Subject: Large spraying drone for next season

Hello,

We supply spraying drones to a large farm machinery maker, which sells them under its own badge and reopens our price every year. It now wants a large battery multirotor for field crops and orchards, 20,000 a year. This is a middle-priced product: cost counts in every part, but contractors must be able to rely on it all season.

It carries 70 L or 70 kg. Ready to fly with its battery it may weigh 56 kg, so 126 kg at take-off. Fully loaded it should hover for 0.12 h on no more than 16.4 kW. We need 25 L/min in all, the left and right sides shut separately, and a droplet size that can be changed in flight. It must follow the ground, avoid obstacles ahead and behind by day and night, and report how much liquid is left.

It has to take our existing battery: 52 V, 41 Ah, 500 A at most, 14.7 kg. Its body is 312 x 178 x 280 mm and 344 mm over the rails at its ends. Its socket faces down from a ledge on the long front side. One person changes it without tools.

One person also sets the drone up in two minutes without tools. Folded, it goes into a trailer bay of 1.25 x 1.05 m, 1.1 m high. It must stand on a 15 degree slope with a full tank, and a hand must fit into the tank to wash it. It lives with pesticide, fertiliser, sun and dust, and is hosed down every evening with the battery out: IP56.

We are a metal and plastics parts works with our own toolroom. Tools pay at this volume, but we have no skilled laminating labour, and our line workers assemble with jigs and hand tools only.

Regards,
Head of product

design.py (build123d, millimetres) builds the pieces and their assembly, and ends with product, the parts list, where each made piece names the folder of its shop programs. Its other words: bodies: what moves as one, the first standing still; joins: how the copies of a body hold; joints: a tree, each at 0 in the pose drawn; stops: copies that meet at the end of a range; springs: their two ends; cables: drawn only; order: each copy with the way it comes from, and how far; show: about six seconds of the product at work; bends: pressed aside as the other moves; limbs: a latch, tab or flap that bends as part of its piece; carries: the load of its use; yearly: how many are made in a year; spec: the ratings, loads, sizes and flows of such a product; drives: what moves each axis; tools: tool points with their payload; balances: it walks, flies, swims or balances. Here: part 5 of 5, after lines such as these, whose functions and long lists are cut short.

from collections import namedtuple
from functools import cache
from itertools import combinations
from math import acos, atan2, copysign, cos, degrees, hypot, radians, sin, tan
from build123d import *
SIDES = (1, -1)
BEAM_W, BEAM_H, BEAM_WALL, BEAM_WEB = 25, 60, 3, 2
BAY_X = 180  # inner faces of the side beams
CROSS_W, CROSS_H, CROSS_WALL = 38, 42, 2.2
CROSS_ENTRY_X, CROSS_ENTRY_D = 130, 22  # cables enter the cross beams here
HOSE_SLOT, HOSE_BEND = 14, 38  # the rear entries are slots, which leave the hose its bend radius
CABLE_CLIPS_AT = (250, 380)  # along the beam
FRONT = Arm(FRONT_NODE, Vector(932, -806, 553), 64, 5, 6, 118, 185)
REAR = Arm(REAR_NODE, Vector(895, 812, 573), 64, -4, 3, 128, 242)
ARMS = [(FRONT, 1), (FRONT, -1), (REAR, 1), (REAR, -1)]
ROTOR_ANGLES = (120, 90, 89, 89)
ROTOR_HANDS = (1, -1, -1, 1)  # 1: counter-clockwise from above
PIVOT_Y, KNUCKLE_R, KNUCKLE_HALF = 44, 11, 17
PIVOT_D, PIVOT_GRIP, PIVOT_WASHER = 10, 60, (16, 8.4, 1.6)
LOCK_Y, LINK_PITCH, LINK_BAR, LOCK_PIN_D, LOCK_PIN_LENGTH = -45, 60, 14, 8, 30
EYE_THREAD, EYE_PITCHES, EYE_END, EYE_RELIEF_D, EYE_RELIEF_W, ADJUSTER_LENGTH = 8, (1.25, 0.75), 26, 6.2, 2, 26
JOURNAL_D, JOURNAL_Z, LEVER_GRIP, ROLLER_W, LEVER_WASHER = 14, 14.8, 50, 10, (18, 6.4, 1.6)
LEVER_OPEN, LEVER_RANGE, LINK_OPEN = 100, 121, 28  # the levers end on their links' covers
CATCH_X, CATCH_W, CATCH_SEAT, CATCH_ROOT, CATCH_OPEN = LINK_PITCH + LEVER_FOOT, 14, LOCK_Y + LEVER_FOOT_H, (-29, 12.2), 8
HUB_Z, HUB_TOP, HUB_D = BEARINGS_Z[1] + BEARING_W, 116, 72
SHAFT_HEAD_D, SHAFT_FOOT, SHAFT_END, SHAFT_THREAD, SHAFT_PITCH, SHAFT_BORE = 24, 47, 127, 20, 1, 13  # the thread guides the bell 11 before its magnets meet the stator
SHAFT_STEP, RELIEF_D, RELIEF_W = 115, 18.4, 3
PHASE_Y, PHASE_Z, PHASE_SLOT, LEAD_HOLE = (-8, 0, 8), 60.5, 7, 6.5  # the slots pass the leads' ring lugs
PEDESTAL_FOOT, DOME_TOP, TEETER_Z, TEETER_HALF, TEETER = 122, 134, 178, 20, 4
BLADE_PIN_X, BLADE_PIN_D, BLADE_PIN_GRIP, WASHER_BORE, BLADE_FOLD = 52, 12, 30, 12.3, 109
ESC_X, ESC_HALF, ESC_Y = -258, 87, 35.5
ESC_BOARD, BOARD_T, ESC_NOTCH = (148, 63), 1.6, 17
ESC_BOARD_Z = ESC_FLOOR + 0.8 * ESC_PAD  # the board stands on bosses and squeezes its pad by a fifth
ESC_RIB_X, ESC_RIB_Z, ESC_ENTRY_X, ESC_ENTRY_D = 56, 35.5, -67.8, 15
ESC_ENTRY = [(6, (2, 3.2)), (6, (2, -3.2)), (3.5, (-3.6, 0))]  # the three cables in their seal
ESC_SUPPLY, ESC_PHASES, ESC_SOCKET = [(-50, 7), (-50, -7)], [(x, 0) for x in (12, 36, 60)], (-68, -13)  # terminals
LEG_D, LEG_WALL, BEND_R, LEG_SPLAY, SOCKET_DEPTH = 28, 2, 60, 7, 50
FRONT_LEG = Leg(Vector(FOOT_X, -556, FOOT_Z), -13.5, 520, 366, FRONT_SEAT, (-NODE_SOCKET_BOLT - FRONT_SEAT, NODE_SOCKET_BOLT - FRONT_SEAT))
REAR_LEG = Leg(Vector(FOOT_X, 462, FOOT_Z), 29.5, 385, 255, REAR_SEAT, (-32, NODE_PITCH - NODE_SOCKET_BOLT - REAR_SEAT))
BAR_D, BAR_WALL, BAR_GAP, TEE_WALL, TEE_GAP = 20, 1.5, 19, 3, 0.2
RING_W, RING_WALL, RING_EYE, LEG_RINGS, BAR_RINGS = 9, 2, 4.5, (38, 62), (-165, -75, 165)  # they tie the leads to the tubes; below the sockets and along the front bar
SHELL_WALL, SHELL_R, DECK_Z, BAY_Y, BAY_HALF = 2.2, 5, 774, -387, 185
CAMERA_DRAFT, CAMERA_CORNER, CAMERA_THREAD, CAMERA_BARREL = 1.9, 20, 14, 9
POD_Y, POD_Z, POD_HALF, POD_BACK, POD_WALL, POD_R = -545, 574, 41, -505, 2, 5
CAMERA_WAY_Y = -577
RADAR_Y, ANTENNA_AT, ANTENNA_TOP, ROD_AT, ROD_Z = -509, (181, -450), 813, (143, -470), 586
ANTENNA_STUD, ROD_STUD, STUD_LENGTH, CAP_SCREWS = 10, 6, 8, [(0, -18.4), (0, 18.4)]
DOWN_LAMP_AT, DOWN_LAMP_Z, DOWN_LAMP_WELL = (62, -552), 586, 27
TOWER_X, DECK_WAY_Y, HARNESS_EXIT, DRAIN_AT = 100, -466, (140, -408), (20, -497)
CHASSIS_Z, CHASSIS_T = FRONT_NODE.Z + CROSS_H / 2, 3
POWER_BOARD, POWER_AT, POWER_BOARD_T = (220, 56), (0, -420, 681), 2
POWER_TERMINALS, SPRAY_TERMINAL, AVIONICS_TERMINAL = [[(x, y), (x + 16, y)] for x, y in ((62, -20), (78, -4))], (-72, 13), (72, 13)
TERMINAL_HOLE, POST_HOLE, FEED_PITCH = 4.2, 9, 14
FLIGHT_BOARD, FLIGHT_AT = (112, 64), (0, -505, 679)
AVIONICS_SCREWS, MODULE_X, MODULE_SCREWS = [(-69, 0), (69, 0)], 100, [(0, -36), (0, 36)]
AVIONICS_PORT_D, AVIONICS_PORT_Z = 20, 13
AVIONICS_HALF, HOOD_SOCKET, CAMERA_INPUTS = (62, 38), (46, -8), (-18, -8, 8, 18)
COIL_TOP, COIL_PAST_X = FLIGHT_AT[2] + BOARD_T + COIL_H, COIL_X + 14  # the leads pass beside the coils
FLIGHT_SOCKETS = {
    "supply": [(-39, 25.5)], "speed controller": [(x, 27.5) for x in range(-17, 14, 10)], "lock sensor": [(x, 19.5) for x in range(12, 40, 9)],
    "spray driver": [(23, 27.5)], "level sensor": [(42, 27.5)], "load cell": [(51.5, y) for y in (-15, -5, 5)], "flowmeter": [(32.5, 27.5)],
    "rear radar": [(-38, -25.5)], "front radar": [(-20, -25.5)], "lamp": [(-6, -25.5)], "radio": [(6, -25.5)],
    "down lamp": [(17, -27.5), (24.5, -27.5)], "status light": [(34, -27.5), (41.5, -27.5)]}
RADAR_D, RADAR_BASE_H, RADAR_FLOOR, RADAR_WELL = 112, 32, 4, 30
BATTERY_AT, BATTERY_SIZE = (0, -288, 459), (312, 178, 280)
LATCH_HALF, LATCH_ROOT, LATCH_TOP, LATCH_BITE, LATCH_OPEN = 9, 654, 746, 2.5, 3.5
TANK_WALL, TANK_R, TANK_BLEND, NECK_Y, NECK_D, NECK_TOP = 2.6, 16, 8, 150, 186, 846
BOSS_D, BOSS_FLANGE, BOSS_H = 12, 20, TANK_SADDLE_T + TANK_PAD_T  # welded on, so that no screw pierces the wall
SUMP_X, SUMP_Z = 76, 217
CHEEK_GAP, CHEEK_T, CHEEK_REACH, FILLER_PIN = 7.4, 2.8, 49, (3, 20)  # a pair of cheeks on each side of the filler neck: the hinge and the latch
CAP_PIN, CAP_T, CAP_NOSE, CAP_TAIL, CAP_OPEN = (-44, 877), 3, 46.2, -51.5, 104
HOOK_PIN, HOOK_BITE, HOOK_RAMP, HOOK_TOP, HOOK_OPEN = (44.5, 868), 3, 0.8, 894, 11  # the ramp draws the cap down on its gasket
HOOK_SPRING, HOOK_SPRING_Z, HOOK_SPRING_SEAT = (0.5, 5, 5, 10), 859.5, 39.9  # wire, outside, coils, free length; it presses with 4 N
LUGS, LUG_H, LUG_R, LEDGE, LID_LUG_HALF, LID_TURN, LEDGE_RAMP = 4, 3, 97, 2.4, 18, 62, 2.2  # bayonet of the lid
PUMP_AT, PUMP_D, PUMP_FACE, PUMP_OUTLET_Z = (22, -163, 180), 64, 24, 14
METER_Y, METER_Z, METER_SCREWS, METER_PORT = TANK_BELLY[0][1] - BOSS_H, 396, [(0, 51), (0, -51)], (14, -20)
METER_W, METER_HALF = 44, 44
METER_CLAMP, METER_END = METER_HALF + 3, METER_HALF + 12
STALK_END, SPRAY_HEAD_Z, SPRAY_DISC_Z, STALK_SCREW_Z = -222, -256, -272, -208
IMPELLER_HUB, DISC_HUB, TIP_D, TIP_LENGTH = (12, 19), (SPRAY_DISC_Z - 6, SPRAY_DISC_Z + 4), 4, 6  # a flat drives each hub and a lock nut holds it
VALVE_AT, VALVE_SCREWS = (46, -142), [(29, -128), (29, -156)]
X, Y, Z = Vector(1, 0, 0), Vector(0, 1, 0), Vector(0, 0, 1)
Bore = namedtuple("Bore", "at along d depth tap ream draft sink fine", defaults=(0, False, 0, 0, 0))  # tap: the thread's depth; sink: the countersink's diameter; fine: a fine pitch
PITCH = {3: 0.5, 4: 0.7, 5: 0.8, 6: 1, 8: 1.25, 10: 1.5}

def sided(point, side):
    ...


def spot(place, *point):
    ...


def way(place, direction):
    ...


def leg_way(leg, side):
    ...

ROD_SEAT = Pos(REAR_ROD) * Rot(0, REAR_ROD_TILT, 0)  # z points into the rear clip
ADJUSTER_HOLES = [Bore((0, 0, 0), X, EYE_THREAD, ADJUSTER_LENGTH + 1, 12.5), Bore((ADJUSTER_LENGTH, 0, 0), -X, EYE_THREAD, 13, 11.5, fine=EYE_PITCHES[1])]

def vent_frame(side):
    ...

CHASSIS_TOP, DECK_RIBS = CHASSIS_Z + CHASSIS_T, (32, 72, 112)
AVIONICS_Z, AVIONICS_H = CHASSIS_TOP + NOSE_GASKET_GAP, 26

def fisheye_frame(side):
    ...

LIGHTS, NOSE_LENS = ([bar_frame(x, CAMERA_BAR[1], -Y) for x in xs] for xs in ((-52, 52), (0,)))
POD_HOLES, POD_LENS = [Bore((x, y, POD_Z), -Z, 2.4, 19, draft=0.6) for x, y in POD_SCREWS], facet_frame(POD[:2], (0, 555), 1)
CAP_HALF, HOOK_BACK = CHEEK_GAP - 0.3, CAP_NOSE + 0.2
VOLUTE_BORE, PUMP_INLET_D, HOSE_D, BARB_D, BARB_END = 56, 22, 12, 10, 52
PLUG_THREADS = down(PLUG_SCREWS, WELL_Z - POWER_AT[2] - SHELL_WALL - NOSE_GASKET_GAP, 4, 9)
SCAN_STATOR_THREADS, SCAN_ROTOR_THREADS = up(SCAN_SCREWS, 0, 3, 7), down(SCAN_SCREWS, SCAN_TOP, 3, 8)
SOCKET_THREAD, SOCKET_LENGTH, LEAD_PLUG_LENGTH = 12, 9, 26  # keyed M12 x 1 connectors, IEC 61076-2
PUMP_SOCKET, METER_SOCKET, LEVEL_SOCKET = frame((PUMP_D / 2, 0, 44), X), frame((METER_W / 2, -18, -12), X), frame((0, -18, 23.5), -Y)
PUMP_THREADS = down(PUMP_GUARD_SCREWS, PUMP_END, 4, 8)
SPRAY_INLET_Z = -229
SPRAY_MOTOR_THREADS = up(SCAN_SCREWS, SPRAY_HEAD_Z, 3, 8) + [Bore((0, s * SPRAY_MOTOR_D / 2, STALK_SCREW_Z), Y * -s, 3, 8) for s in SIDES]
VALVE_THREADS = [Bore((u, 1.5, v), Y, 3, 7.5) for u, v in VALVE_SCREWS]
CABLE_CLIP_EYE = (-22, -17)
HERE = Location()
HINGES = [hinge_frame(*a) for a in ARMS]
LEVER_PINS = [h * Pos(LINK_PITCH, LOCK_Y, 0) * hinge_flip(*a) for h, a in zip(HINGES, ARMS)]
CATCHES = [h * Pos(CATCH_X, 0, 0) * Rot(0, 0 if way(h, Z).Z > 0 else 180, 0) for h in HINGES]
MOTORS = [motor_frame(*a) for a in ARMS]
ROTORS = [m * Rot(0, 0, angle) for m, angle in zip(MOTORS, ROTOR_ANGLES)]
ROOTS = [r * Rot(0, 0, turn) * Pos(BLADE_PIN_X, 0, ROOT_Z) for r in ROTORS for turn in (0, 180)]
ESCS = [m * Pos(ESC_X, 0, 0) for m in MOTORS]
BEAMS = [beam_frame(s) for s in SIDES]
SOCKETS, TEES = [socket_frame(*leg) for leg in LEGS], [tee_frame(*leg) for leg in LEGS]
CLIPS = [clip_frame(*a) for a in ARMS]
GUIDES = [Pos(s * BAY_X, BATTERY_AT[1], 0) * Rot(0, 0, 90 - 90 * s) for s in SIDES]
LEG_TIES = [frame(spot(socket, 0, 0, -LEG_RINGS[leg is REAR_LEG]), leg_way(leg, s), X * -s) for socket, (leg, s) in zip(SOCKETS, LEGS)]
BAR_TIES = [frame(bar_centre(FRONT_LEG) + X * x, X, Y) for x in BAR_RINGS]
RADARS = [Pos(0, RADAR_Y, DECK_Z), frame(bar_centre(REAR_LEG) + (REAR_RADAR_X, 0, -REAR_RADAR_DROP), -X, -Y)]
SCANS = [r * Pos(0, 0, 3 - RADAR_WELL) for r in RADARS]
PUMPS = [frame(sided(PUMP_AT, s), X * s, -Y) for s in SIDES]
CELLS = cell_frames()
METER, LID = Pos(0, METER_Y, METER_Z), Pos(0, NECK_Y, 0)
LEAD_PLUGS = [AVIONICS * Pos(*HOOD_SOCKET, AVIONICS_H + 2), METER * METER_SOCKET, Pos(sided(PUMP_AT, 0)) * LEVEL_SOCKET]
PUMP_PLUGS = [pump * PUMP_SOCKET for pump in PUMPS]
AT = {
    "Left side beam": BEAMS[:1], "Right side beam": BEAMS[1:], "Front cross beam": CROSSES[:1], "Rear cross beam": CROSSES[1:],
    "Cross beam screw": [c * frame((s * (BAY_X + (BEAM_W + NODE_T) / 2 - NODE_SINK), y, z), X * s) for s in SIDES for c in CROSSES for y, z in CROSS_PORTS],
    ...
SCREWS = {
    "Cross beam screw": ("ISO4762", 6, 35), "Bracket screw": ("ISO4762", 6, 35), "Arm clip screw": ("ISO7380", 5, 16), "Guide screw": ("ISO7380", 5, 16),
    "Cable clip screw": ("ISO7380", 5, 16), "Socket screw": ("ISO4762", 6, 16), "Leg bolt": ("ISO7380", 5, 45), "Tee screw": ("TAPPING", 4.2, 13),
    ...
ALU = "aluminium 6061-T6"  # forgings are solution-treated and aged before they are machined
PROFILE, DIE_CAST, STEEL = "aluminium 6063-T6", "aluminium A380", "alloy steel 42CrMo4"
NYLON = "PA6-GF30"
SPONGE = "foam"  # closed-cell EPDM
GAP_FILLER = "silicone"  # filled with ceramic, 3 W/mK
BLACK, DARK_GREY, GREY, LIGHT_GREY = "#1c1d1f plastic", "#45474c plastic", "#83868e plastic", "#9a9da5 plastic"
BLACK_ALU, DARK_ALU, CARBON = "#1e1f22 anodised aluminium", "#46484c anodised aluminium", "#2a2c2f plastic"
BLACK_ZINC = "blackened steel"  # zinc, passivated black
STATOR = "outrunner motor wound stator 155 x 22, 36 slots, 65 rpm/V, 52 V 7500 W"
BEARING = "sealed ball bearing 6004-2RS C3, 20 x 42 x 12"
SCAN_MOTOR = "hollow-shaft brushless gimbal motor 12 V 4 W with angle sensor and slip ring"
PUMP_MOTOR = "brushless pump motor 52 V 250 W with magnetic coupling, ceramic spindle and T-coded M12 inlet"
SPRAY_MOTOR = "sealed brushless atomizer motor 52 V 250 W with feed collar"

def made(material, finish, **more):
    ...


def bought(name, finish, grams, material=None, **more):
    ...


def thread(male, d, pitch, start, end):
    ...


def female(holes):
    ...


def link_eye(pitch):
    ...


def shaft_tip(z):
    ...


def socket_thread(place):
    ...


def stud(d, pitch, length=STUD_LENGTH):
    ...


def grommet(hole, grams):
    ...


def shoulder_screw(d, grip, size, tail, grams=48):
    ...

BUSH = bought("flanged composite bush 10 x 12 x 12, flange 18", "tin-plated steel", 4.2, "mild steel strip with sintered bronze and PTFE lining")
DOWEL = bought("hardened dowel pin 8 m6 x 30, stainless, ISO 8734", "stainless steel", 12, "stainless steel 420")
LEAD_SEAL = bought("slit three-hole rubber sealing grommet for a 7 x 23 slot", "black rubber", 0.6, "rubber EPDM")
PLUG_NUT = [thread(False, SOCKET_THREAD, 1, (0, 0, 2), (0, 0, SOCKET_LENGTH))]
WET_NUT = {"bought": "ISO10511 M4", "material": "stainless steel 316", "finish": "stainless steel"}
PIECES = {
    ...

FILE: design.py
    "Tee cap": made(NYLON, BLACK),
    "Tee body": made(NYLON, BLACK),
    "Front crossbar": made(ALU, BLACK_ALU),
    "Rear crossbar": made(ALU, BLACK_ALU),
    "Bar clamp": made(NYLON, BLACK),
    "Lamp": bought("LED work lamp, ten lenses, 12 V 20 W, IP67", BLACK_ALU, 130),
    "Root sleeve": made(ALU, BLACK_ALU),
    "Pivot bush": BUSH,
    "Pivot bolt": shoulder_screw(PIVOT_D, PIVOT_GRIP, 8, 13),
    "Pivot nut": {"bought": "ISO7040 M8", "finish": BLACK_ZINC},
    "Link eye": link_eye(EYE_PITCHES[0]),
    "Lever eye": link_eye(EYE_PITCHES[1]),
    "Link adjuster": made(STEEL, BLACK_ZINC, threads=female(ADJUSTER_HOLES)),
    "Link cover": made("PA6", BLACK),
    "Lock lever": made(ALU, BLACK_ALU),
    "Link pin": DOWEL,
    "Link nut": {"bought": "ISO4035 M8", "finish": BLACK_ZINC},
    "Lever pin": shoulder_screw(LOCK_PIN_D, LEVER_GRIP, 6, 11, 27),

    "Lever washer": bought("large washer M6, ISO 7093, stainless", "stainless steel", 2.8, "stainless steel 304"),
    "Lever nut": {"bought": "ISO7040 M6", "finish": BLACK_ZINC},
    "Lock roller": bought("self-lubricating bronze bush with graphite plugs, 14 x 20 x 10", "bronze", 12, "bronze"),
    "Lever catch": made("PA6", BLACK),
    "Sleeve rivet": bought("closed-end blind rivet 4.8 x 11, stainless, black", "blackened steel", 2, "stainless steel 304"),
    "Lock sensor": bought("potted Hall switch 6 x 11.5, 5 V", BLACK, 2),
    "Lock magnet": {"bought": "MAGNET 6x3"},
    **{f"Front {hand} arm tube": bought(f"carbon-epoxy tube 55 x 51, cut to 797.5 and drilled, {hand}", CARBON, 410, "carbon fibre") for hand in ("left", "right")},
    **{f"Rear {hand} arm tube": bought(f"carbon-epoxy tube 55 x 51, cut to 860 and drilled, {hand}", CARBON, 443, "carbon fibre") for hand in ("left", "right")},
    "Tube guard": made("ASA", BLACK),
    "Arm band": made("rubber EPDM", "black rubber"),
    "Motor mount": made(PROFILE, BLACK_ALU),
    "Left mount guard": made(NYLON, BLACK),
    "Right mount guard": made(NYLON, BLACK),
    "Mount nut": {"bought": "ISO7040 M5"},
    "Leg nut": {"bought": "ISO7040 M5"},
    "Hanger nut": {"bought": "CLINCH M4"},
    "Motor base": made(DIE_CAST, "#1e1f22 paint"),
    "Stator core": bought(STATOR, "dark grey paint", 740),
    "Stator winding": bought(STATOR, "copper", 620),
    "Bearing outer ring": bought(BEARING, "steel", 49, "bearing steel 100Cr6"),
    "Bearing inner ring": bought(BEARING, "steel", 20, "bearing steel 100Cr6"),
    "Outer spacer": made(ALU, "aluminium"),
    "Inner spacer": made(ALU, "aluminium"),
    "Motor shaft": made("stainless steel 303", "stainless steel", threads=[thread(True, SHAFT_THREAD, SHAFT_PITCH, (0, 0, SHAFT_END), (0, 0, SHAFT_STEP + RELIEF_W))]),
    "Shaft nut": bought("slotted lock nut KM 4, M20 x 1, DIN 981", "zinc steel", 19, "steel C45", threads=[thread(False, SHAFT_THREAD, SHAFT_PITCH, (0, 0, 0), (0, 0, 6))]),
    "Motor dowel": {"bought": "ISO2338 4x8"},
    "Rotor top": made(ALU, "aluminium"),
    "Magnet ring": bought("outrunner motor rotor ring 167 x 30 with 42 NdFeB magnets", "#d4d6da paint", 500),
    "Motor cover": made("PC-ABS", "#d4d6da plastic"),
    "Pedestal": made(ALU, BLACK_ALU),
    "Teeter buffer": made("rubber EPDM", "black rubber"),
    "Teeter bolt": shoulder_screw(PIVOT_D, PIVOT_GRIP, 8, 13),
    "Pivot washer": {"bought": "ISO7089 M8", "finish": BLACK_ZINC},
    "Teeter washer": {"bought": "ISO7089 M8", "finish": BLACK_ZINC},
    "Teeter nut": {"bought": "ISO7040 M8", "finish": BLACK_ZINC},
    "Teeter bush": BUSH,
    "Blade bridge": made(ALU, BLACK_ALU),
    "Clamp plate": made(ALU, BLACK_ALU),
    "Blade washer": made("acetal (POM)", "#cfc8b8 plastic"),
    "Blade pin": shoulder_screw(BLADE_PIN_D, BLADE_PIN_GRIP, 10, 16),
    "Blade nut": {"bought": "ISO7040 M10", "finish": BLACK_ZINC},
    "CCW blade": made(NYLON, "#26282a plastic"),
    "CW blade": made(NYLON, "#26282a plastic"),
    "CCW blade spar": made(NYLON, "#26282a plastic"),
    "CW blade spar": made(NYLON, "#26282a plastic"),
    "Controller saddle": made(NYLON, BLACK),
    "Controller case": made(DIE_CAST, "#45474c paint"),
    "Controller lid": made(DIE_CAST, "#b4b6be paint"),
    "Thermal pad": made(GAP_FILLER, "grey rubber"),
    "Controller board": made("FR4", "green"),
    "Controller gasket": made(SPONGE, "black rubber"),
    "Top shell": made("PC-ABS", GREY),
    "Lower shell": made("PC-ABS", GREY),
    "Cheek insert": {"bought": "INSERT M3x3"},
    "Nose chassis": made("PA6-GF30 V0", BLACK),
    "Power board": made("FR4", "green"),
    "Battery plug": bought("battery connector 500 A, four posts and two guide pins, for a board", "brass", 260, threads=female(PLUG_THREADS)),
    "Flight board": made("FR4", "green"),
    "Avionics cover": made(DIE_CAST, "#b4b6be paint"),
    "Radio module": bought("radio and video link module with vision processor, four powered coaxial camera inputs and dual RTK receiver, 12 V 14 W, IP67", BLACK_ALU, 140),
    "Spray driver": bought("four-channel brushless speed controller with two valve outputs, up to 100 V, 4 x 10 A, IP67", BLACK_ALU, 160),
    "Camera bar": made("PC-ABS", DARK_GREY),
    "Fisheye camera": bought("fisheye camera module with an M14 x 0.5 barrel and face seal, 5 V 1 W, IP67", BLACK, 12, threads=stud(CAMERA_THREAD, 0.5, CAMERA_BARREL)),
    "Camera pod": made("PC-ABS", GREY),
    "Pilot camera": bought("colour camera module with an M14 x 0.5 barrel and face seal, 5 V 1 W, IP67", BLACK, 12, threads=stud(CAMERA_THREAD, 0.5, CAMERA_BARREL)),
    "Camera ring": bought("knurled lens lock ring M14 x 0.5", BLACK_ALU, 1, ALU, threads=[thread(False, CAMERA_THREAD, 0.5, (0, 0, 0), (0, 0, 4))]),
    "Vent membrane": bought("self-adhesive water-repellent vent mesh, die-cut", BLACK, 0.5),
    "Down lamp": bought("sealed LED spot 16 mm, 12 V 1 W", "clear", 6),
    "Satellite antenna": bought("GNSS helix antenna 30 x 33 with an M10 x 0.75 stud, IP67", BLACK, 20, threads=stud(ANTENNA_STUD, 0.75)),
    "Antenna nut": {"bought": "ISO4035 M10x0.75"},
    "Antenna cap": made("ASA", LIGHT_GREY),
    "Rod antenna": bought("2.4 GHz rod antenna with an M6 stud, IP67", BLACK, 10, threads=stud(ROD_STUD, PITCH[ROD_STUD])),
    "Rod nut": {"bought": "ISO4035 M6"},
    "Battery": bought("lithium-ion battery pack 52 V 41 Ah with protection board, thermistor and power switch, 500 A socket", GREY, 14700),
    "Radar base": made(DIE_CAST, "#45474c paint"),
    "Scan motor stator": bought(SCAN_MOTOR, BLACK_ALU, 70, threads=female(SCAN_STATOR_THREADS)),
    "Scan motor rotor": bought(SCAN_MOTOR, BLACK_ALU, 55, threads=female(SCAN_ROTOR_THREADS)),
    "Front radar array": bought("24 GHz phased-array radar module, 12 V 23 W", "aluminium", 260),
    "Rear radar array": bought("24 GHz phased-array radar module, 12 V 18 W", "aluminium", 200),
    "Front radome": made("PC", LIGHT_GREY),
    "Rear radome": made("PC", LIGHT_GREY),
    "Radar plate": made("aluminium 5052-H32", BLACK_ALU),
    "Radar stay": made("aluminium 5052-H32", BLACK_ALU),
    "Tank": made("HDPE", "#eeeeee plastic"),
    "Tank lid": made("PP", LIGHT_GREY),
    "Lid gasket": made(SPONGE, "black rubber"),
    "Filler cap": made("PP-GF30", "#e0782e plastic"),
    "Cap gasket": made(SPONGE, "black rubber"),
    "Filler latch": made(NYLON, BLACK),
    "Filler pin": {"bought": "ISO2338 3x20", "material": "stainless steel 304", "finish": "stainless steel"},
    "Latch spring": made("stainless steel 304", "stainless steel"),
    "Cell riser": made(ALU, BLACK_ALU),
    "Tank boss": bought("HDPE spin-weld boss with a stainless M5 insert", "#eeeeee plastic", 3, "HDPE", threads=female([Bore((0, 0, BOSS_H), -Z, 5, BOSS_H)])),
    "Load cell": bought("bending-beam load cell 100 kg, 90 x 20 x 19", "aluminium", 60),
    "Strainer": bought("tank-bottom tee strainer, 50 mesh, with level sensor and two 22 mm sealed ports", BLACK, 110, "PP", threads=socket_thread(LEVEL_SOCKET)),
    "Volute": made("PP-GF30", BLACK),
    "Impeller": made("PP-GF30", BLACK),
    "Pump motor": bought(PUMP_MOTOR, BLACK, 480, threads=female(PUMP_THREADS) + socket_thread(PUMP_SOCKET)),
    "Pump magnet": bought(PUMP_MOTOR, BLACK, 60, threads=shaft_tip(IMPELLER_HUB[0])),
    "Pump O ring": {"bought": "ORING 52.5x2", "material": "rubber FKM"},
    "Left pump bracket": made(NYLON, BLACK),
    "Right pump bracket": made(NYLON, BLACK),
    "Pump guard": made(NYLON, BLACK),
    "Pump clamp nut": {"bought": "ISO10511 M4"},
    "Outlet seal": bought("EPDM tank seal for a 20 mm spigot in a 25 mm hole", "black rubber", 3, "rubber EPDM"),
    "Beam grommet": grommet(22, 1),
    "Hose grommet": bought("oval rubber grommet for a 22 x 36 slot", "black rubber", 1.5, "rubber EPDM"),
    "Node block": made(ALU, "aluminium"),
    "Beam sleeve": made(ALU, "aluminium"),
    "Controller grommet": bought("slit three-hole rubber sealing grommet for a 15 mm hole", "black rubber", 1, "rubber EPDM"),
    "Lead grommet": LEAD_SEAL,
    "Motor grommet": LEAD_SEAL,
    "Radar grommet": grommet(LEAD_HOLE, 0.1),
    "Avionics grommet": bought("slit gel-filled sealing grommet for a cable bundle, 20 mm hole", "black rubber", 1, "rubber EPDM"),
    "Avionics gasket": made(SPONGE, "black rubber"),
    "Avionics vent": bought("self-adhesive ePTFE pressure vent 14 mm for an 8 mm hole, 1.5 L/min at 70 mbar, IP67", "white plastic", 0.1),
    "Converter pad": made(GAP_FILLER, "grey rubber"),
    "Plug gasket": made("silicone", "black rubber"),
    "Hood socket": bought("M12 panel socket, 12 poles, IP67", "nickel", 9, "brass", threads=socket_thread(HERE)),
    "Lead plug": bought("M12 moulded cable plug, keyed, IP67", BLACK, 8, threads=PLUG_NUT),
    "Pump plug": bought("M12 moulded power plug, T-coded, 63 V 12 A, IP67", BLACK, 8, threads=PLUG_NUT),
    "Beam nut": bought("blind rivet nut M5, countersunk head, sheet 1.5-4, steel", "zinc steel", 1.7, "zinc steel", threads=female([Bore((0, 0, -5), -Z, 5, 6)])),
    "Bar clamp nut": {"bought": "ISO10511 M3"},
    "Lamp nut": {"bought": "ISO10511 M4"},
    "Impeller nut": WET_NUT,
    "Disc nut": WET_NUT,
    "Radome O ring": {"bought": "ORING 104x2"},
    "Tank saddle": made(ALU, BLACK_ALU),
    "Tank pad": made("rubber EPDM", "black rubber"),
    "Breather": bought("push-in duckbill air inlet valve for a 10 mm hole", "grey rubber", 1, "rubber FKM"),
    "Hose clamp": bought("stainless spring-band hose clamp 12, reusable", "stainless steel", 1, "stainless steel 304"),
    "Status light": bought("sealed LED indicator 8 mm, 5 V", "clear", 1),
    "Flowmeter": bought("two-channel electromagnetic flowmeter, 20 L/min each, 12 V", BLACK, 220, threads=socket_thread(METER_SOCKET)),
    "Atomizer stalk": made(NYLON, BLACK),
    "Atomizer motor": bought(SPRAY_MOTOR, "#c9772f paint", 190, threads=female(SPRAY_MOTOR_THREADS)),
    "Atomizer rotor": bought(SPRAY_MOTOR, "stainless steel", 70, threads=shaft_tip(DISC_HUB[0])),
    "Spray shroud": made(NYLON, BLACK),
    "Spray disc": made("acetal (POM)", BLACK),
    "Valve": bought("solenoid valve 12 V 5 W, normally shut, 10 mm barbs", BLACK, 85, threads=female(VALVE_THREADS)),
    **{name: {"bought": f"{standard} {'M' * (standard != 'TAPPING')}{d}x{length}"} for name, (standard, d, length) in SCREWS.items()},
}
for title, entry in PIECES.items():
    if "bought" not in entry:
        entry["folder"] = title.lower().replace(" ", "_")


def named(name, share=None):
    """The copies of a piece; share (k, n) takes the k-th of n equal runs of them."""
    k, n = share or (0, 1)
    each = len(AT[name]) // n
    return [f"{name}-{i + 1}" for i in range(k * each, (k + 1) * each)]


def every(names, share=None):
    return [copy for name in names.split(", ") for copy in named(name, share)]


def place_of(copy):
    name, _, number = copy.rpartition("-")
    return AT[name][int(number) - 1]


def put(names, share=None, come=Z, travel=50):
    """Steps that bring the copies in, each along an axis of its own."""
    steps = {}
    for copy in every(names, share):
        direction = tuple(round(v, 6) + 0 for v in way(place_of(copy), come))
        steps.setdefault((copy.rpartition("-")[0], direction), {"put": [], "from": direction, "travel": travel})["put"].append(copy)
    return list(steps.values())


def together(names, share, come=Z, travel=50):
    copies = every(names, share)
    return [{"put": copies, "from": way(place_of(copies[0]), come), "travel": travel}]


GROUPS = []


def group(name, steps, come, travel, **more):
    GROUPS.append({"group": name, "steps": steps})
    return [{"put": [f"@{name}"], "from": come, "travel": travel, **more}]


def joined(first, second, how):
    """Joins each copy of the first piece to its own copy of the second."""
    a, b = every(first), every(second)
    return [[copy, b[k * len(b) // len(a)], how] for k, copy in enumerate(a)]


def hinge(name, base, place, at=(0, 0, 0), axis=Z, **more):
    return {"name": name, "type": "hinge", "on": base, "moves": name, "at": spot(place, at), "axis": way(place, axis), **more}


def cable(d, stations, finish="black rubber"):
    """Stations are (body, point, direction)."""
    return {"d": d, "finish": finish, "through": [[body, Vector(point), Vector(direction).normalized()] for body, point, direction in stations]}


def lane(stations, u, v):
    """The same way, at another place in the bundle."""
    moved = []
    for body, point, direction in stations:
        ahead = Vector(direction).normalized()
        across = (ahead.cross(Z) if abs(ahead.Z) < 0.9 else X - ahead * ahead.X).normalized()
        moved.append((body, Vector(point) + across * u + across.cross(ahead) * v, ahead))
    return moved


def slack(body, place, start, r=17, pitch=115):
    """Two and a half turns inside the arm tube give the 100 that folding draws out."""
    turns = [(80 + k * pitch / 4, radians(start + 90 * k)) for k in range(11)]
    return via(body, place, *[((x, r * cos(a), r * sin(a)), (pitch / radians(360), -r * sin(a), r * cos(a))) for x, a in turns])


def bend(corner, come, go):
    """A quarter turn of the hose's radius inside a corner."""
    centre = Vector(corner) + (go - come) * HOSE_BEND
    return [(centre + (come * sin(a) - go * cos(a)) * HOSE_BEND, come * cos(a) + go * sin(a)) for a in map(radians, (0, 45, 90))]


def plugged(plug, sense=-1):
    return via("frame", plug, ((0, 0, LEAD_PLUG_LENGTH), Z * sense))


def via(body, place, *stations):
    return [(body, spot(place, point), way(place, direction)) for point, direction in stations]


def leaving(socket, number, ahead):
    """Out of a socket of the flight board; those in front of the cover's well go round it."""
    x, y = FLIGHT_SOCKETS[socket][number]
    stations = [((x, y, 5), Z), ((COIL_PAST_X, y - 1, 14), X)] if y < 0 and x < COIL_PAST_X else [((x, y, 5), ahead)]
    return via("frame", Pos(FLIGHT_AT), *stations)


def signal(side, socket, number=0):
    """From a socket of the flight board over its parts and out through the cover's grommet."""
    x, y = FLIGHT_SOCKETS[socket][number]
    past = max(side * 20, COIL_PAST_X)
    over = [(Vector(FLIGHT_AT) + (past, 14, 17), ((past - x) / 70, 1, 0))] * (y < 10)
    port = [((20, FLIGHT_AT[1] + y, AVIONICS_Z + AVIONICS_PORT_Z), Y) for y in (32, 42)]
    return leaving(socket, number, (0, 1, 0.8)) + fixed(1, *over) + fixed(side, *port, ((70, -456, 700), X))


def tied(places, tube, sense):
    return [station for place in places for station in via("frame", place, ((tube / 2 + RING_EYE, 0, 0), Z * sense))]


def fixed(side, *stations):
    return [("frame", sided(point, side), sided(direction, side)) for point, direction in stations]


# Each rotor lifts 310 N at 1600 rpm and 21 N m, which hovers 126 kg; at the battery's limit it lifts 430 N at 1890 rpm and 29 N m.
CORNERS = ["front left", "front right", "rear left", "rear right"]
TUBES, BRACKETS = (", ".join(f"{corner.capitalize()} {part}" for corner in CORNERS) for part in ("arm tube", "bracket"))
BODIES, JOINTS, STOPS, LIMBS, DRIVES, ARM_ORDER = {"frame": []}, [], [], [], [], []

for k, (corner, (arm, side)) in enumerate(zip(CORNERS, ARMS)):
    mine, pair, n = (k, 4), (k % 2, 2), k + 1
    fold, link, lever, catch, rotor, teeter, spinner = (f"{corner} {part}" for part in ("arm", "link", "lever", "catch", "rotor", "teeter", "atomizer"))
    tube, blade = TUBES.split(", ")[k], "CCW blade" if ROTOR_HANDS[k] > 0 else "CW blade"
    blades = [f"{corner} blade {letter}" for letter in "AB"]
    BODIES[fold] = named(tube) + every(
        "Root sleeve, Sleeve rivet, Pivot bush, Lever catch, Lock sensor, Motor dowel, Tube guard, Arm band, Motor mount, Left mount guard, Right mount guard, Guard screw, Mount bolt, Mount nut, Motor base, "
        "Motor screw, Motor grommet, Stator core, Stator winding, Bearing outer ring, Outer spacer, Controller saddle, Controller case, Controller lid, Saddle screw, Case screw, "
        "Thermal pad, Controller board, Controller gasket, Controller grommet, Lead grommet, Controller board screw, Controller lid screw", mine)
    BODIES[link], BODIES[lever] = every("Link eye, Link nut, Link adjuster, Link cover, Lever eye", mine), every("Lock lever, Lock roller, Lock magnet, Lever pin, Lever washer, Lever nut", mine)
    BODIES[rotor] = every("Motor shaft, Bearing inner ring, Inner spacer, Shaft nut, Rotor top, Magnet ring, Motor cover, Cover screw, Pedestal, Pedestal screw, "
                          "Teeter buffer, Teeter bolt, Teeter washer, Teeter nut", mine)
    BODIES[teeter] = every("Blade bridge, Teeter bush, Clamp plate, Blade washer, Blade pin, Blade nut", mine)
    stowed = {catch: CATCH_OPEN, lever: LEVER_OPEN, link: LINK_OPEN, rotor: 90 - ROTOR_ANGLES[k], blades[0]: 90 + 2 * (k in (0, 3)), blades[1]: -90 - 2 * (k in (1, 2))}
    JOINTS += [
        hinge(link, "frame", HINGES[k], (0, LOCK_Y, 0), -Z, range=[0, LINK_OPEN], after={catch: CATCH_OPEN, lever: LEVER_OPEN}, holds_by="hand"),
        hinge(lever, link, HINGES[k], (LINK_PITCH, LOCK_Y, 0), -Z, range=[0, LEVER_RANGE], after={catch: CATCH_OPEN}, holds_by=[f"Lever catch-{n}", f"Lock lever-{n}"]),
        hinge(fold, "frame", HINGES[k], (0, PIVOT_Y, 0), range=[0, arm.fold], after=stowed, holds_by=[f"Lock roller-{2 * n}", f"Root sleeve-{n}"]),
        hinge(rotor, fold, MOTORS[k], (0, 0, HUB_Z)),
        hinge(teeter, rotor, ROTORS[k], (0, 0, TEETER_Z), Y, range=[-TEETER, TEETER], holds_by=[f"Teeter buffer-{n}", f"Clamp plate-{n}"])]
    STOPS += [{"joint": fold, "at": 0, "between": [f"Root sleeve-{n}", every(BRACKETS)[k]]},
              {"joint": link, "at": LINK_OPEN, "between": [f"Link eye-{n}", every(BRACKETS)[k]]},
              {"joint": lever, "at": 0, "between": [f"Lock lever-{n}", f"Lever catch-{n}"]},
              {"joint": lever, "at": LEVER_RANGE, "between": [f"Lock lever-{n}", f"Link cover-{n}"]}]
    LIMBS.append({"name": catch, "of": f"Lever catch-{n}", "box": [(-CATCH_W, -65, 8), (CATCH_W, CATCH_ROOT[0], 20)], "at": spot(CATCHES[k], 0, *CATCH_ROOT),
                  "axis": way(CATCHES[k], -X), "range": [0, CATCH_OPEN]})
    DRIVES.append({"joint": rotor, "by": [f"Stator core-{n}", f"Magnet ring-{n}"], "rated": 23, "peak": 29, "speed": 3380 * 6})  # the speed is that without blades

    head = put("Blade bridge, Teeter bush", mine)
    for j, name in enumerate(blades):
        own, washers = (k // 2 * 2 + j, 4), named("Blade washer", (2 * k + j, 8))
        BODIES[name] = every(f"{blade}, {blade} spar", own)
        JOINTS.append(hinge(name, teeter, ROOTS[2 * k + j], range=[-BLADE_FOLD, BLADE_FOLD], holds_by=[washers[1], BODIES[name][0]]))
        shots = put(f"{blade} spar, {blade}", own)
        head += put("Blade washer", (4 * k + 2 * j + 1, 16), -Z) + group(f"{name} moulding", shots, way(ROOTS[2 * k + j], -Z), 50) + put("Blade washer", (4 * k + 2 * j, 16), -Z)
    head += put("Clamp plate", mine, -Z) + put("Blade pin, Blade nut", mine)

    bearing = lambda j: together("Bearing outer ring, Bearing inner ring", (2 * k + j, 8), -Z, 60)
    lift = way(MOTORS[k], Z)
    motor = (put("Motor base, Motor grommet", mine) + bearing(1) + put("Outer spacer, Inner spacer", mine, -Z) + bearing(0) + put("Motor shaft", mine, -Z, 90)
             + together("Stator core, Stator winding", mine) + group(f"{corner} bell", put("Rotor top", mine) + put("Magnet ring", mine, -Z), lift, 70)
             + put("Shaft nut, Motor cover, Cover screw", mine, Z, 70))
    controller = put("Controller case, Controller grommet, Thermal pad, Controller board, Controller board screw", mine)
    steps = (put(tube) + put("Arm band", mine, -Z, 300) + together("Lever catch", mine, -X if way(HINGES[k], Z).Z > 0 else X, 150) + put("Lock sensor", mine, -Z)
             + put("Root sleeve", mine, -X, 90) + put("Sleeve rivet, Pivot bush", mine, Z, 15) + put("Tube guard", mine, X, 220) + put("Motor mount", mine, X, 90)
             + put("Motor dowel", mine) + group(f"{corner} motor", motor, lift, 50) + put("Motor screw", mine) + put("Left mount guard", mine, Y) + put("Right mount guard", mine, -Y)
             + put("Guard screw, Mount bolt, Mount nut", mine, Z, 90) + put("Controller saddle", mine, Y) + put("Saddle screw", mine)
             + group(f"{corner} controller", controller, lift, 50) + put("Case screw, Controller gasket, Controller lid, Controller lid screw", mine)
             + put("Lead grommet", mine, Z, 20) + put("Pedestal, Pedestal screw, Teeter buffer", mine, Z, 70)
             + group(f"{corner} head", head, lift, 70) + put("Teeter bolt, Teeter washer, Teeter nut", mine, Z, 80))
    if arm is REAR:
        outboard = (2 * pair[0] + 1, 4)
        BODIES[fold] += named("Hose clamp", outboard) + every("Atomizer stalk, Stalk screw, Atomizer motor, Spray shroud, Valve, Atomizer screw, Shroud screw, Valve screw", pair)
        BODIES[spinner] = every("Atomizer rotor, Spray disc, Disc nut", pair)
        JOINTS.append(hinge(spinner, fold, MOTORS[k], (0, 0, SPRAY_HEAD_Z)))
        DRIVES.append({"joint": spinner, "by": every("Atomizer motor, Atomizer rotor", pair), "rated": 0.15, "peak": 0.3, "speed": 16000 * 6})
        steps += (put("Atomizer stalk", pair, -Z) + put("Stalk screw", pair) + together("Atomizer motor, Atomizer rotor", pair, -Z) + put("Atomizer screw", pair)
                  + put("Spray shroud", pair, -Z) + put("Shroud screw", pair) + put("Spray disc", pair, -Z) + put("Disc nut", pair) + put("Valve", pair, Y) + put("Valve screw", pair)
                  + put("Hose clamp", outboard, Z, 14))
    ARM_ORDER += (group(f"{corner} boom", steps, way(HINGES[k], X), 60) + put("Pivot bolt", mine, Z, 80) + put("Pivot washer, Pivot nut", mine, Z, 15)
                  + group(f"{corner} turnbuckle", put("Link eye", mine) + put("Link nut", mine, -Z, 20) + put("Link adjuster", mine, X, 20) + put("Lever eye", mine, -X, 20), way(HINGES[k], -Y), 25)
                  + put("Link pin", mine, Z, 34) + group(f"{corner} handle", put("Lock lever, Lock roller", mine) + put("Lock magnet", mine, -Z), way(HINGES[k], X), 23,
                                                           turn={"at": LEVER_PINS[k].position, "axis": way(HINGES[k], -Z), "angle": LEVER_OPEN})
                  + put("Lever pin", mine, Z, 65) + put("Lever washer, Lever nut", mine, Z, 14) + put("Link cover", mine, -Y, 18))

RADAR_STEPS, PUMP_STEPS, GEAR_ORDER = [], [], []
for k, (end, hand, side) in enumerate(zip(("Front", "Rear"), ("Left", "Right"), SIDES)):
    pair, scan, pump = (k, 2), f"{end.lower()} radar scan", f"{hand.lower()} pump"
    BODIES[scan] = every("Scan motor rotor, Array screw", pair) + named(f"{end} radar array")
    BODIES[pump] = every("Pump magnet, Impeller, Impeller nut", pair)
    JOINTS += [hinge(scan, "frame", SCANS[k]), hinge(pump, "frame", PUMPS[k])]
    DRIVES += [{"joint": scan, "by": every("Scan motor stator, Scan motor rotor", pair), "rated": 0.04, "peak": 0.1, "speed": 900 * 6},
               {"joint": pump, "by": every("Pump motor, Pump magnet", pair), "rated": 0.23, "peak": 0.35, "speed": 10000 * 6}]
    RADAR_STEPS.append(put("Radar base, Radar grommet, Radome O ring", pair) + together("Scan motor stator, Scan motor rotor", pair, Z, 80) + put("Scan motor screw", pair) + put(f"{end} radar array")
                       + put("Array screw", pair) + put(f"{end} radome", travel=170) + put("Radome screw", pair))
    drive = together("Pump motor, Pump magnet", pair) + put("Pump O ring, Impeller", pair, -Z) + put("Impeller nut", pair) + put("Volute", pair, -Z)
    drive += put("Pump screw", pair) + put(f"{hand} pump bracket", None, X * side, 80)
    PUMP_STEPS += group(f"{pump} unit", drive + put("Pump clamp screw, Pump clamp nut, Pump guard, Pump guard screw", pair), X * side, 40) + put("Pump bracket screw", pair)
    hoop = put(f"{hand} hoop") + [{"put": [foot], "along": f"{hand} hoop-1"} for foot in named("Foot", pair)]
    for j, leg in enumerate(("Front", "Rear")):
        hoop += put("Leg ring", (2 * j + k, 4), Z, 140) + put(f"{leg} {hand.lower()} socket", travel=60) + put("Leg bolt, Leg nut", (2 * j + k, 4))
    GEAR_ORDER += group(f"{hand.lower()} skid", hoop, way(BEAMS[k], -Z), 60)
GEAR_ORDER += put("Socket screw", travel=80)
for k, end in enumerate(("Front", "Rear")):
    bar = put(f"{end} crossbar") + [step for j, side in enumerate(SIDES) for step in put("Bar clamp", (2 * k + j, 4), X * side, 230)] + put("Bar clamp screw, Bar clamp nut", (k, 2), Z, 20)
    bar += [step for j in (1, 0, 2) if end == "Front" for step in put("Bar ring", (j, 3), Z if BAR_RINGS[j] > 0 else -Z, 150)]
    left, right = (2 * k, 4), (2 * k + 1, 4)
    GEAR_ORDER += (put("Tee body", left, -Y) + group(f"{end.lower()} bar", bar, way(TEES[2 * k], Y), 50) + put("Tee cap", left, Y) + put("Tee screw", left)
                   + put("Tee body", right, -Y) + put("Tee cap", right, Y) + put("Tee screw", right))

BODIES |= {"battery": ["Battery-1"], "tank lid": every("Tank lid, Lid gasket, Breather, Filler pin, Latch spring"),
           "filler cap": every("Filler cap, Cap gasket"), "filler latch": ["Filler latch-1"]}
JOINTS += [{"name": "battery", "type": "slide", "on": "frame", "moves": "battery", "at": BATTERY_AT, "axis": Z, "range": [0, 240], "comes_out": True,
            "after": {"battery latch": LATCH_OPEN}, "holds_by": ["Latching guide-1", "Battery-1"]},
           {"name": "tank lid", "type": "hinge", "on": "frame", "moves": "tank lid", "at": (0, NECK_Y, NECK_TOP), "axis": Z, "range": [0, LID_TURN], "holds_by": ["Lid gasket-1", "Tank-1"]},
           hinge("filler latch", "tank lid", AT["Filler pin"][1], (0, 0, FILLER_PIN[1] / 2), range=[0, HOOK_OPEN]),
           hinge("filler cap", "tank lid", AT["Filler pin"][0], (0, 0, FILLER_PIN[1] / 2), -Z, range=[0, CAP_OPEN], after={"filler latch": HOOK_OPEN}, holds_by=["Filler latch-1", "Filler cap-1"])]
STOPS += [{"joint": "filler cap", "at": CAP_OPEN, "between": ["Filler cap-1", "Tank lid-1"]},
          *[{"joint": "filler latch", "at": at, "between": ["Filler latch-1", "Tank lid-1"]} for at in (0, HOOK_OPEN)]]
SPRINGS = [{"copy": "Latch spring-1", "from": ["tank lid", spot(LID, HOOK_SPRING_SEAT, 0, HOOK_SPRING_Z)], "to": ["filler latch", spot(LID, HOOK_BACK, 0, HOOK_SPRING_Z)]}]
LIMBS.append({"name": "battery latch", "of": "Latching guide-1", "box": [(-12, -LATCH_HALF - 1, LATCH_ROOT), (1, LATCH_HALF + 1, LATCH_TOP + 1)],
              "at": spot(GUIDES[0], -1.5, 0, LATCH_ROOT), "axis": Y, "range": [0, LATCH_OPEN]})
STOPS += [{"joint": "battery", "at": 0, "between": ["Battery-1", "Battery guide-1"]}, {"joint": "tank lid", "at": 0, "between": ["Tank lid-1", "Tank-1"]}]

filled = lambda k: put("Node block", (2 * k, 4), -Y, 120) + put("Node block", (2 * k + 1, 4), Y, 120) + put("Beam sleeve", (k, 4)) + put("Beam sleeve", (k + 2, 4))
ORDER = (put("Left side beam") + filled(0) + put("Front cross beam, Rear cross beam", None, -X) + put("Cross beam screw", (0, 2))
         + group("right beam", put("Right side beam") + filled(1), -X, 50) + put("Cross beam screw", (1, 2))
         + put("Beam nut, Beam grommet, Hose grommet")
         + [{"put": [copy], "from": X * side, "travel": 40} for copy, (_, side) in zip(every(BRACKETS), ARMS)] + put("Bracket screw")
         + put("Cell riser, Load cell, Load cell screw") + put("Riser screw", travel=65) + put("Latching guide, Battery guide", None, -X) + put("Guide screw") + put("Cable clip", None, -Z) + put("Cable clip screw")
         + put("Front arm clip, Rear arm clip", None, X) + put("Arm clip screw") + put("Rod antenna", (1, 2)) + put("Rod nut", (1, 2), Z, 8) + ARM_ORDER + GEAR_ORDER
         + put("Lamp", None, -Z) + put("Lamp screw, Lamp nut", travel=55)
         + group("rear radar", RADAR_STEPS[1] + put("Radar plate", None, -Z) + put("Radar screw", (1, 2)) + put("Radar stay, Stay screw, Hanger nut"), -Z, 40) + put("Hanger bolt")
         + group("belly", put("Lower shell, Cheek insert") + put("Rod antenna, Rod nut", (0, 2)) + put("Down lamp", None, -Z)
                 + group("chin camera", put("Camera pod, Pilot camera") + put("Camera ring", (3, 4), Z, 12), -Z, 60) + put("Pod screw"), -Z, 110) + put("Lower shell screw")
         + put("Nose chassis, Chassis screw") + group("distributor", put("Power board, Battery plug"), Z, 50)
         + put("Plug tie screw, Plug gasket, Flight board, Board screw, Avionics gasket")
         + group("avionics lid", put("Avionics cover, Avionics vent") + put("Converter pad", None, -Z), Z, 50) + put("Hood socket") + put("Lead plug", (0, 3))
         + put("Avionics grommet", travel=8) + put("Radio module, Spray driver, Module screw")
         + group("hood", put("Top shell") + [{"put": [copy], "from": way(vent_frame(s), -Z), "travel": 20} for copy, s in zip(named("Vent membrane"), SIDES)]
                 + group("brow cameras", put("Camera bar, Fisheye camera, Status light") + [step for k in range(3) for step in put("Camera ring", (k, 4), Z, 8)], Z, 50)
                 + put("Camera bar screw, Satellite antenna, Antenna nut, Antenna cap, Antenna cap screw") + group("front radar", RADAR_STEPS[0], Z, 50)
                 + put("Radar screw", (0, 2)), Z, 190) + put("Plug screw, Cheek screw")
         + group("spray tank", put("Tank, Tank boss, Outlet seal", travel=20) + put("Tank pad, Tank saddle", None, -Z, 10)
                 + put("Strainer", None, -Z) + PUMP_STEPS + put("Flowmeter", None, -Y) + put("Flowmeter screw")
                 + put("Hose clamp", (0, 4), Z, 14) + put("Hose clamp", (2, 4), Z, 14), Z, 620)
         + put("Tank screw", travel=100) + put("Pump plug", None, Z, 12) + [step for k in (1, 2) for step in put("Lead plug", (k, 3), Z, 12)]
         + group("lid", put("Tank lid, Breather") + put("Lid gasket", None, -Z) + group("cap", put("Filler cap") + put("Cap gasket", None, -Z), Z, 20)
                 + put("Latch spring", travel=15) + put("Filler latch", None, X, 12) + put("Filler pin", travel=25), Z, 40, turn={"at": (0, NECK_Y, NECK_TOP), "axis": Z, "angle": LID_TURN - 10})
         + put("Battery", travel=330))

# Screws into metal and the shaft nuts are set with a locking compound, which also seals them; the link pins are pressed in with a retaining compound
JOINS = [*joined("Root sleeve", TUBES, "glue"), *joined("Motor mount", TUBES, "glue"), *joined("Arm band", TUBES, "glue"), *joined("Tube guard", TUBES, "glue"),
         *joined("Controller saddle", TUBES, "clamp"), *joined("Pivot bush", "Root sleeve", "press"), *joined("Lock magnet", "Lock lever", "glue"),
         *joined("Lock sensor", "Lever catch", "glue"), *joined("Lever catch", TUBES, "glue"), *joined("Link pin", BRACKETS, "press"), *joined("Sleeve rivet", "Root sleeve", "crimp"),
         *joined("Motor dowel", "Motor mount", "press"), *joined("Leg ring", "Left hoop, Right hoop, Left hoop, Right hoop", "press"), *joined("Bar ring", "Front crossbar", "press"),
         *joined("Bearing outer ring", "Motor base", "press"), *joined("Bearing inner ring", "Motor shaft", "press"), *joined("Stator core", "Motor base", "glue"),
         *joined("CCW blade, CW blade", "CCW blade spar, CW blade spar", "overmould"), *joined("Magnet ring", "Rotor top", "glue"), *joined("Teeter buffer", "Pedestal", "glue"), *joined("Teeter bush", "Blade bridge", "press"),
         *joined("Foot", "Left hoop, Right hoop", "glue"), *joined("Bar clamp", "Front crossbar, Rear crossbar", "clamp"),
         *[join for half in ("Tee cap", "Tee body") for tubes in ("Front crossbar, Rear crossbar", "Left hoop, Right hoop, Left hoop, Right hoop") for join in joined(half, tubes, "clamp")],
         *joined("Battery plug", "Power board", "solder"), *joined("Status light", "Camera bar", "glue"), *joined("Link cover", "Link adjuster", "snap"),
         *joined("Down lamp", "Lower shell", "glue"), *joined("Cheek insert", "Lower shell", "press"), *joined("Hanger nut", "Radar plate, Radar stay", "press"),
         *joined("Vent membrane", "Top shell", "glue"), *joined("Filler pin", "Tank lid", "press"), *joined("Cap gasket", "Filler cap", "press"),
         *joined("Tank boss", "Tank", "weld"), *joined("Lid gasket", "Tank lid", "press"), *joined("Strainer", "Outlet seal", "press"),
         *joined("Outlet seal", "Tank", "press"), *joined("Beam grommet", "Front cross beam", "press"), *joined("Controller grommet", "Controller case", "press"),
         *joined("Beam sleeve", "Left side beam, Right side beam, Left side beam, Right side beam", "glue"), *joined("Node block", "Left side beam, Right side beam", "glue"),
         *joined("Hose grommet", "Rear cross beam", "press"), *joined("Hood socket", "Avionics cover", "glue"), *joined("Avionics gasket", "Nose chassis", "glue"), *joined("Avionics grommet", "Avionics cover", "press"),
         *joined("Avionics vent, Converter pad", "Avionics cover", "glue"),
         *joined("Motor grommet", "Motor base", "press"), *joined("Lead grommet", "Controller lid", "press"), *joined("Radar grommet", "Radar base", "press"), *joined("Breather", "Tank lid", "press"),
         *joined("Beam nut", "Left side beam, Right side beam", "crimp"), *joined("Tank pad", "Tank saddle", "glue"), *joined("Radome O ring", "Radar base", "press"),
         *[[saddle, boss, "press"] for saddle, boss in zip(named("Tank saddle"), named("Tank boss"))], *joined("Left pump bracket, Right pump bracket", "Pump motor", "clamp")]

# Supply: the battery gives 52 V, 315 A in loaded hover and 500 A at most, through its own transistor switch and the battery plug to the power board.
#   52 V: two 10 mm2 leads to each speed controller (79 A, 125 A peak), a lead to the spray driver (20 A) and one to the flight board (2 A).
#   12 V, three fused 75 V converters of 3 A on the flight board: front radar and flowmeter (2.5 A); rear radar and down lamps (2 A); radio module and lamp (2.8 A).
#   The full battery has 58.8 V; it and the controllers' 6.4 mF take the braking surges, and seven suppressors conduct from 67 to 74 V.
#   5 V and 3.3 V, from a fourth: sensors, status lights, processor. The four cameras take their supply from the radio module and send it their video, each on its own coaxial lead.
# Rotor motors: three 6 mm2 silicone leads in the downwash (145 A, 200 A peak) from each speed controller, which the flight board commands
#   over a CAN bus that only the rotors share and, as a second path, by a pulse line of its own in the same lead; no brake, no encoder.
# Pump and atomizer motors, valves: the spray driver, by the pump and atomizer leads. Load cells, level sensor, lock sensors: the flight board.
# Pumps, flowmeter, level sensor and the hood unplug at M12 connectors. The heavy leads end in ring lugs, which pass their slit seals and are coated with silicone once tight.
# There is no stop button on board: the radio link stops the motors, and the battery's switch cuts all power.
CABLES, HOSE, RED = [], "#e4e4e0 plastic", "#a8231c rubber"

for k, (corner, (arm, side)) in enumerate(zip(CORNERS, ARMS)):
    body, y, z, entry = f"{corner} arm", arm.node.Y, arm.node.Z, ESC_X + ESC_ENTRY_X
    drop = fixed(side, ((CROSS_ENTRY_X, DECK_WAY_Y, CHASSIS_Z + 2), -Z))
    belly = drop + fixed(side, ((136, -440, 618), (0, 1, -0.4)), ((*HARNESS_EXIT, 602), -Z), ((*HARNESS_EXIT, 592), -Z))
    aft = (belly + fixed(side, ((165, -396, 560), (1, 0.4, 0)), ((194, -355, 562), Y))
           + via("frame", BEAMS[k % 2], *[((-side * CABLE_CLIP_EYE[0], s, CABLE_CLIP_EYE[1] - BEAM_H / 2), Y) for s in CABLE_CLIPS_AT], ((-side * 6, 440, -52), Y))
           + fixed(side, ((169, 152, 450), Y), ((150.5, 185.5, 452), (-0.85, 0.53, 0))))
    turn = [((CROSS_ENTRY_X, y - CROSS_W / 2, z), Y), ((CROSS_ENTRY_X + 22, y, z), X)] if arm is FRONT else bend((CROSS_ENTRY_X + 2, y, z), Y, X)
    root = (fixed(side, *turn, ((BAY_X + BEAM_W, y, z), X))
            + via("frame", HINGES[k], ((-25, 0, 0), X)) + via(body, HINGES[k], ((30, 0, 0), X)))
    risers = [via(body, MOTORS[k], ((entry - 26, v, -u), X), ((entry + u, v, 26), Z), ((entry + u, v, 47), Z)) for _, (u, v) in ESC_ENTRY]
    run = (drop if arm is FRONT else aft) + root
    lead = lambda j: fixed(side, (Vector(POWER_AT) + (*POWER_TERMINALS[k // 2][j], POWER_BOARD_T), Z))
    end = lambda x, y: via(body, ESCS[k], ((x, y, ESC_BOARD_Z + BOARD_T), -Z))
    module = lambda s: fixed(s, ((MODULE_X + 17, FLIGHT_AT[1] + 30, CHASSIS_TOP + 12), Y))
    port = lambda *heights: fixed(side, *[((METER_PORT[0], METER_Y + METER_PORT[1], METER_Z + h), Z) for h in heights])
    reach = lambda s: module(s) + (fixed(side, ((0, -458, 706), X)) if s != side else [])
    CABLES += [cable(6, lead(0) + lane(run, 3.1, 5.4) + slack(body, HINGES[k], 70) + risers[0] + end(*ESC_SUPPLY[0]), RED),
               cable(6, lead(1) + lane(run, -3.1, 5.4) + slack(body, HINGES[k], 105) + risers[1] + end(*ESC_SUPPLY[1])),
               cable(3.5, signal(side, "speed controller", k) + lane(run, -7, 1.6) + slack(body, HINGES[k], 135) + risers[2] + end(*ESC_SOCKET)),
               cable(2, signal(side, "lock sensor", k) + lane(run, -8, -2) + slack(body, HINGES[k], 160)
                     + via(body, HINGES[k], ((385, 6, 8), (0, -1, 0)), ((360, 0, 0), -X), ((CATCH_X + 20, 0, 0), -X), ((CATCH_X, CATCH_SEAT + 12, 0), -Y))),
               *[cable(5, via(body, MOTORS[k], ((ESC_X + u, v, ESC_BOARD_Z + BOARD_T + 6), (1, p / 16, 0.6)), ((ESC_X + 74, p, PHASE_Z), X), ((-84, p, PHASE_Z), X), ((-76, p, PHASE_Z), X), ((-68, p, 63), (1, 0, 0.6))))
                 for p, (u, v) in zip(PHASE_Y, ESC_PHASES)]]
    if arm is FRONT:
        nose = lambda d, start, *stations: cable(d, start + fixed(side, *stations))
        tank = belly + fixed(side, ((120, -396, 470), -Z), ((70, -340, 440), Y), ((66, -262, 432), (0, 1, -0.4)), ((70, -228, 404), -Z))
        brow = plugged(LEAD_PLUGS[0], 1) + fixed(1, ((44, -528, 742), -Y), ((24, -556, 718), (-1, -1, -0.6)), ((side * 2, CAMERA_WAY_Y + 2, 733), Z))
        video = lambda j: fixed(1, ((MODULE_X + CAMERA_INPUTS[j], FLIGHT_AT[1] - 34, CHASSIS_TOP + 12), -Y))
        eye = lambda j: video(j) + fixed(1, ((60, -566, 698 + 3 * j), (-1, -0.2, 0.2)), ((3 * j - 6, CAMERA_WAY_Y - 2, 733), Z))
        pigtail = lambda d, socket, j=0: cable(d, leaving(socket, j, (0.5, 1, 0.8)) + via("frame", LEAD_PLUGS[0], ((0, 0, -8), (0.5, 1, 0.8))))
        CABLES += [nose(4, signal(side, "radio" if side > 0 else "spray driver"), ((MODULE_X - 15, FLIGHT_AT[1] + 30, CHASSIS_TOP + 12), -Y)),
                   nose(3, reach(1), ((160, -455, 725), (1, 0, 1)), ((*ANTENNA_AT, DECK_Z), Z)),
                   nose(3, reach(1) + drop, ((*ROD_AT, ROD_Z + 4), -Z)),
                   nose(2, signal(side, "down lamp", k) + drop, ((100, -520, 625), (-1, -1, -1)), ((*DOWN_LAMP_AT, DOWN_LAMP_Z + 8), -Z)),
                   cable(3, eye(1 + 2 * (side > 0)) + fixed(side, ((40, -587, 748), X)) + via("frame", fisheye_frame(side), ((0, 0, -9), (-side, 0, 0.3)))),
                   cable(2, brow + fixed(side, ((40, -587, 744), X)) + via("frame", LIGHTS[1 - k], ((0, 0, -4.5), Z))), pigtail(2, "status light", k),
                   cable(5, reach(-1) + tank + fixed(side, ((66, -222, 290), -Z), ((66, -240, 200), -Z)) + plugged(PUMP_PLUGS[k])),
                   cable(3, signal(side, "load cell", k) + lane(aft[:6], 4, -9) + fixed(side, ((220, -70, 540), (0, 1, 1)), ((203, -42, 580), -X))),
                   cable(HOSE_D, via("frame", PUMPS[k], *[((x, 0, PUMP_OUTLET_Z), X) for x in (39, BARB_END)]) + fixed(side, ((34, -253, 220), Z)) + port(-METER_END, -METER_HALF - 1), HOSE)]
        if side > 0:
            CABLES += [cable(3, eye(2) + via("frame", NOSE_LENS[0], ((0, 0, -9), Z))), pigtail(4, "front radar"),
                       cable(5, plugged(LEAD_PLUGS[0], 1) + fixed(1, ((44, -497, 744), Y), ((30, -480, 728), (-1, 0, -0.8)), ((6, -492, 718), (-0.5, -1, 0)))
                             + via("frame", RADARS[0], ((0, 0, -RADAR_WELL - 4), Z), ((0, 0, 6 - RADAR_WELL), Z))),
                       cable(3, video(0) + fixed(1, ((76, -568, 672), -Z), ((30, -565, 615), (-1, 0, -1)), ((0, POD_Y, POD_Z), -Z)) + via("frame", POD_LENS, ((0, 0, -9), Z))),
                       cable(4, signal(side, "flowmeter") + lane(tank, -5, 0) + plugged(LEAD_PLUGS[1])),
                       cable(3, signal(side, "level sensor") + lane(tank, 5, 0) + fixed(1, ((50, -212, 300), (-0.5, 0, -1)), ((0, -222, 220), -Z)) + plugged(LEAD_PLUGS[2]))]
        else:
            down_leg = -leg_way(FRONT_LEG, 1)
            CABLES.append(cable(4, signal(side, "lamp") + belly + fixed(-1, ((172, -418, 530), down_leg)) + tied(LEG_TIES[1:2], LEG_D, -1) + fixed(-1, ((196, -452, 415), down_leg))
                                + tied(BAR_TIES[:2], BAR_D, 1) + fixed(-1, ((0, -464, 344), -Y))))
    else:
        valve_x, valve_z = VALVE_AT
        tip = via(body, MOTORS[k], ((entry - 26, 0, -14), X), ((-90, 0, 10), X), *bend((56, 0, 10), X, -Z), ((56, 0, -42), -Z))
        barb_y, level = METER_Y + METER_PORT[1], METER_Z + METER_END + HOSE_BEND
        meter = port(METER_HALF + 1) + fixed(side, *bend((METER_PORT[0], barb_y, level), Z, X), *bend((176, barb_y, level), X, Y))
        CABLES += [cable(HOSE_D, meter + lane(aft[6:] + root, 0, -3.4) + slack(body, HINGES[k], 270) + tip + via(body, MOTORS[k], *[((valve_x, 0, valve_z + h), -Z) for h in (34, 21)]), HOSE),
                   cable(HOSE_D, via(body, MOTORS[k], *[((valve_x, 0, valve_z - h), -Z) for h in (21, 30)], ((valve_x, 0, SPRAY_INLET_Z + 10), -Z)), HOSE),
                   cable(4, reach(-1) + lane(run, 7, 1.6) + slack(body, HINGES[k], 320) + lane(tip, 5, 0)
                         + via(body, MOTORS[k], ((38, -6, -88), -Z), ((28, -20, -140), -Z), ((30, -18, -200), -Z), ((25, -11, STALK_END - 3), (-1, 0.5, -1)))),
                   cable(3, via(body, MOTORS[k], ((38, -6, -88), -Z), ((valve_x, -20, valve_z + 10), -Z))),
                   cable(3, reach(1) + aft[:7] + via("frame", CLIPS[k], ((-100, -side * 22, 40), (1, 0, -1)), ((-68, -side * 16, -8), (0.2, 0, -1)), (spot(ROD_SEAT, 0, 0, STUD_LENGTH), -Z)))]
        if side > 0:
            CABLES.append(cable(5, signal(side, "rear radar") + aft[:-1] + fixed(1, ((186, 255, 370), -leg_way(REAR_LEG, 1))) + tied(LEG_TIES[2:3], LEG_D, -1) + fixed(1, ((205, 300, 250), -Z), ((165, 326, 196), (-1, 0, -0.2)))
                                + via("frame", RADARS[1], ((0, 0, -RADAR_WELL - 4), Z), ((0, 0, 6 - RADAR_WELL), Z))))
        else:
            CABLES.append(cable(3, signal(side, "load cell", 2) + aft + fixed(-1, ((70, 226, 480), -X), ((10, 250, CELLS[2].position.Z + 10), -X))))

for gap, finish in ((0, RED), (FEED_PITCH, "black rubber")):
    terminal = lambda x, y: (Vector(POWER_AT) + (x, y, POWER_BOARD_T), Z)
    CABLES += [cable(4, fixed(1, terminal(SPRAY_TERMINAL[0] - gap, SPRAY_TERMINAL[1]), ((10 - MODULE_X - gap, FLIGHT_AT[1] + 30, CHASSIS_TOP + 16), -Y)), finish),
               *[cable(1.5, fixed(1, terminal(AVIONICS_TERMINAL[0] + gap, AVIONICS_TERMINAL[1]), ((30, -454, 694 + wire), -X), ((wire - 20, FLIGHT_AT[1] + 39, AVIONICS_Z + AVIONICS_PORT_Z), -Y),
                                  (Vector(FLIGHT_AT) + (*FLIGHT_SOCKETS["supply"][0], 7) + X * wire, (-1, 0, -1))), finish) for wire in ((1, 3) if gap else (-3, -1))]]

SPIN = {f"{corner} rotor": 1080 * hand for corner, hand in zip(CORNERS, ROTOR_HANDS)}
SPRAY = {drive["joint"]: 1440 for drive in DRIVES if drive["joint"] not in SPIN}
STOWED = {name: value for joint in JOINTS if joint["name"].endswith(" arm") for name, value in joint["after"].items()}
FOLDED = {f"{corner} arm": arm.fold for corner, (arm, _) in zip(CORNERS, ARMS)}


def only(pose, word, factor=1):
    return {name: value * factor for name, value in pose.items() if any(w in name for w in word.split("|"))}


product = {
    "name": "Agricultural spraying quadcopter, 70 L",
    "yearly": 20000,
    "balances": True,
    "pieces": PIECES,
    "bodies": BODIES,
    "joins": JOINS,
    "joints": JOINTS,
    "stops": STOPS,
    "limbs": LIMBS,
    "springs": SPRINGS,
    "bends": [list(pair) for pair in zip(named("Arm band"), every("Front arm clip, Rear arm clip"))],
    "drives": DRIVES,
    "tools": [{"on": "Tank-1", "at": (0, 50, 590), "payload_kg": 70}],
    "carries": [{"on": ["Tank-1"], "newtons": 690}],
    "cables": CABLES,
    "order": GROUPS + ORDER,
    "show": [{"move": SPIN | SPRAY, "seconds": 3.5, "steady": True},
             {"move": only(STOWED, "catch") | {"filler latch": HOOK_OPEN}, "seconds": 0.3},
             {"move": only(STOWED, "lever|blade") | {name: SPIN[name] + STOWED[name] for name in SPIN} | {"filler cap": CAP_OPEN}, "seconds": 1},
             {"move": only(STOWED, "link") | only(STOWED, "catch", 0), "seconds": 0.4},
             {"move": only(FOLDED, "rear") | {"filler cap": 0}, "seconds": 1.2},
             {"move": only(FOLDED, "front") | {"filler latch": 0}, "seconds": 1.2}],
    "spec": {"grams": 56000, "size": [None, None, 960], "volts": 52, "watts": 16400, "ip": 56, "run_hours": 0.12,  # hosed down with the battery out; the boards are varnished
             "loads": [{"on": "Motor mount-3", "newtons": 430, "way": Z}, {"in": "Volute-1", "bar": 2.5}],
             "flows": [{"of": "water", "bar": 0.05, "in": (0, PUMP_AT[1], SUMP_Z + 4), "out": spot(pump, BARB_END - 3, 0, PUMP_OUTLET_Z), "bore": 6} for pump in PUMPS]},
}
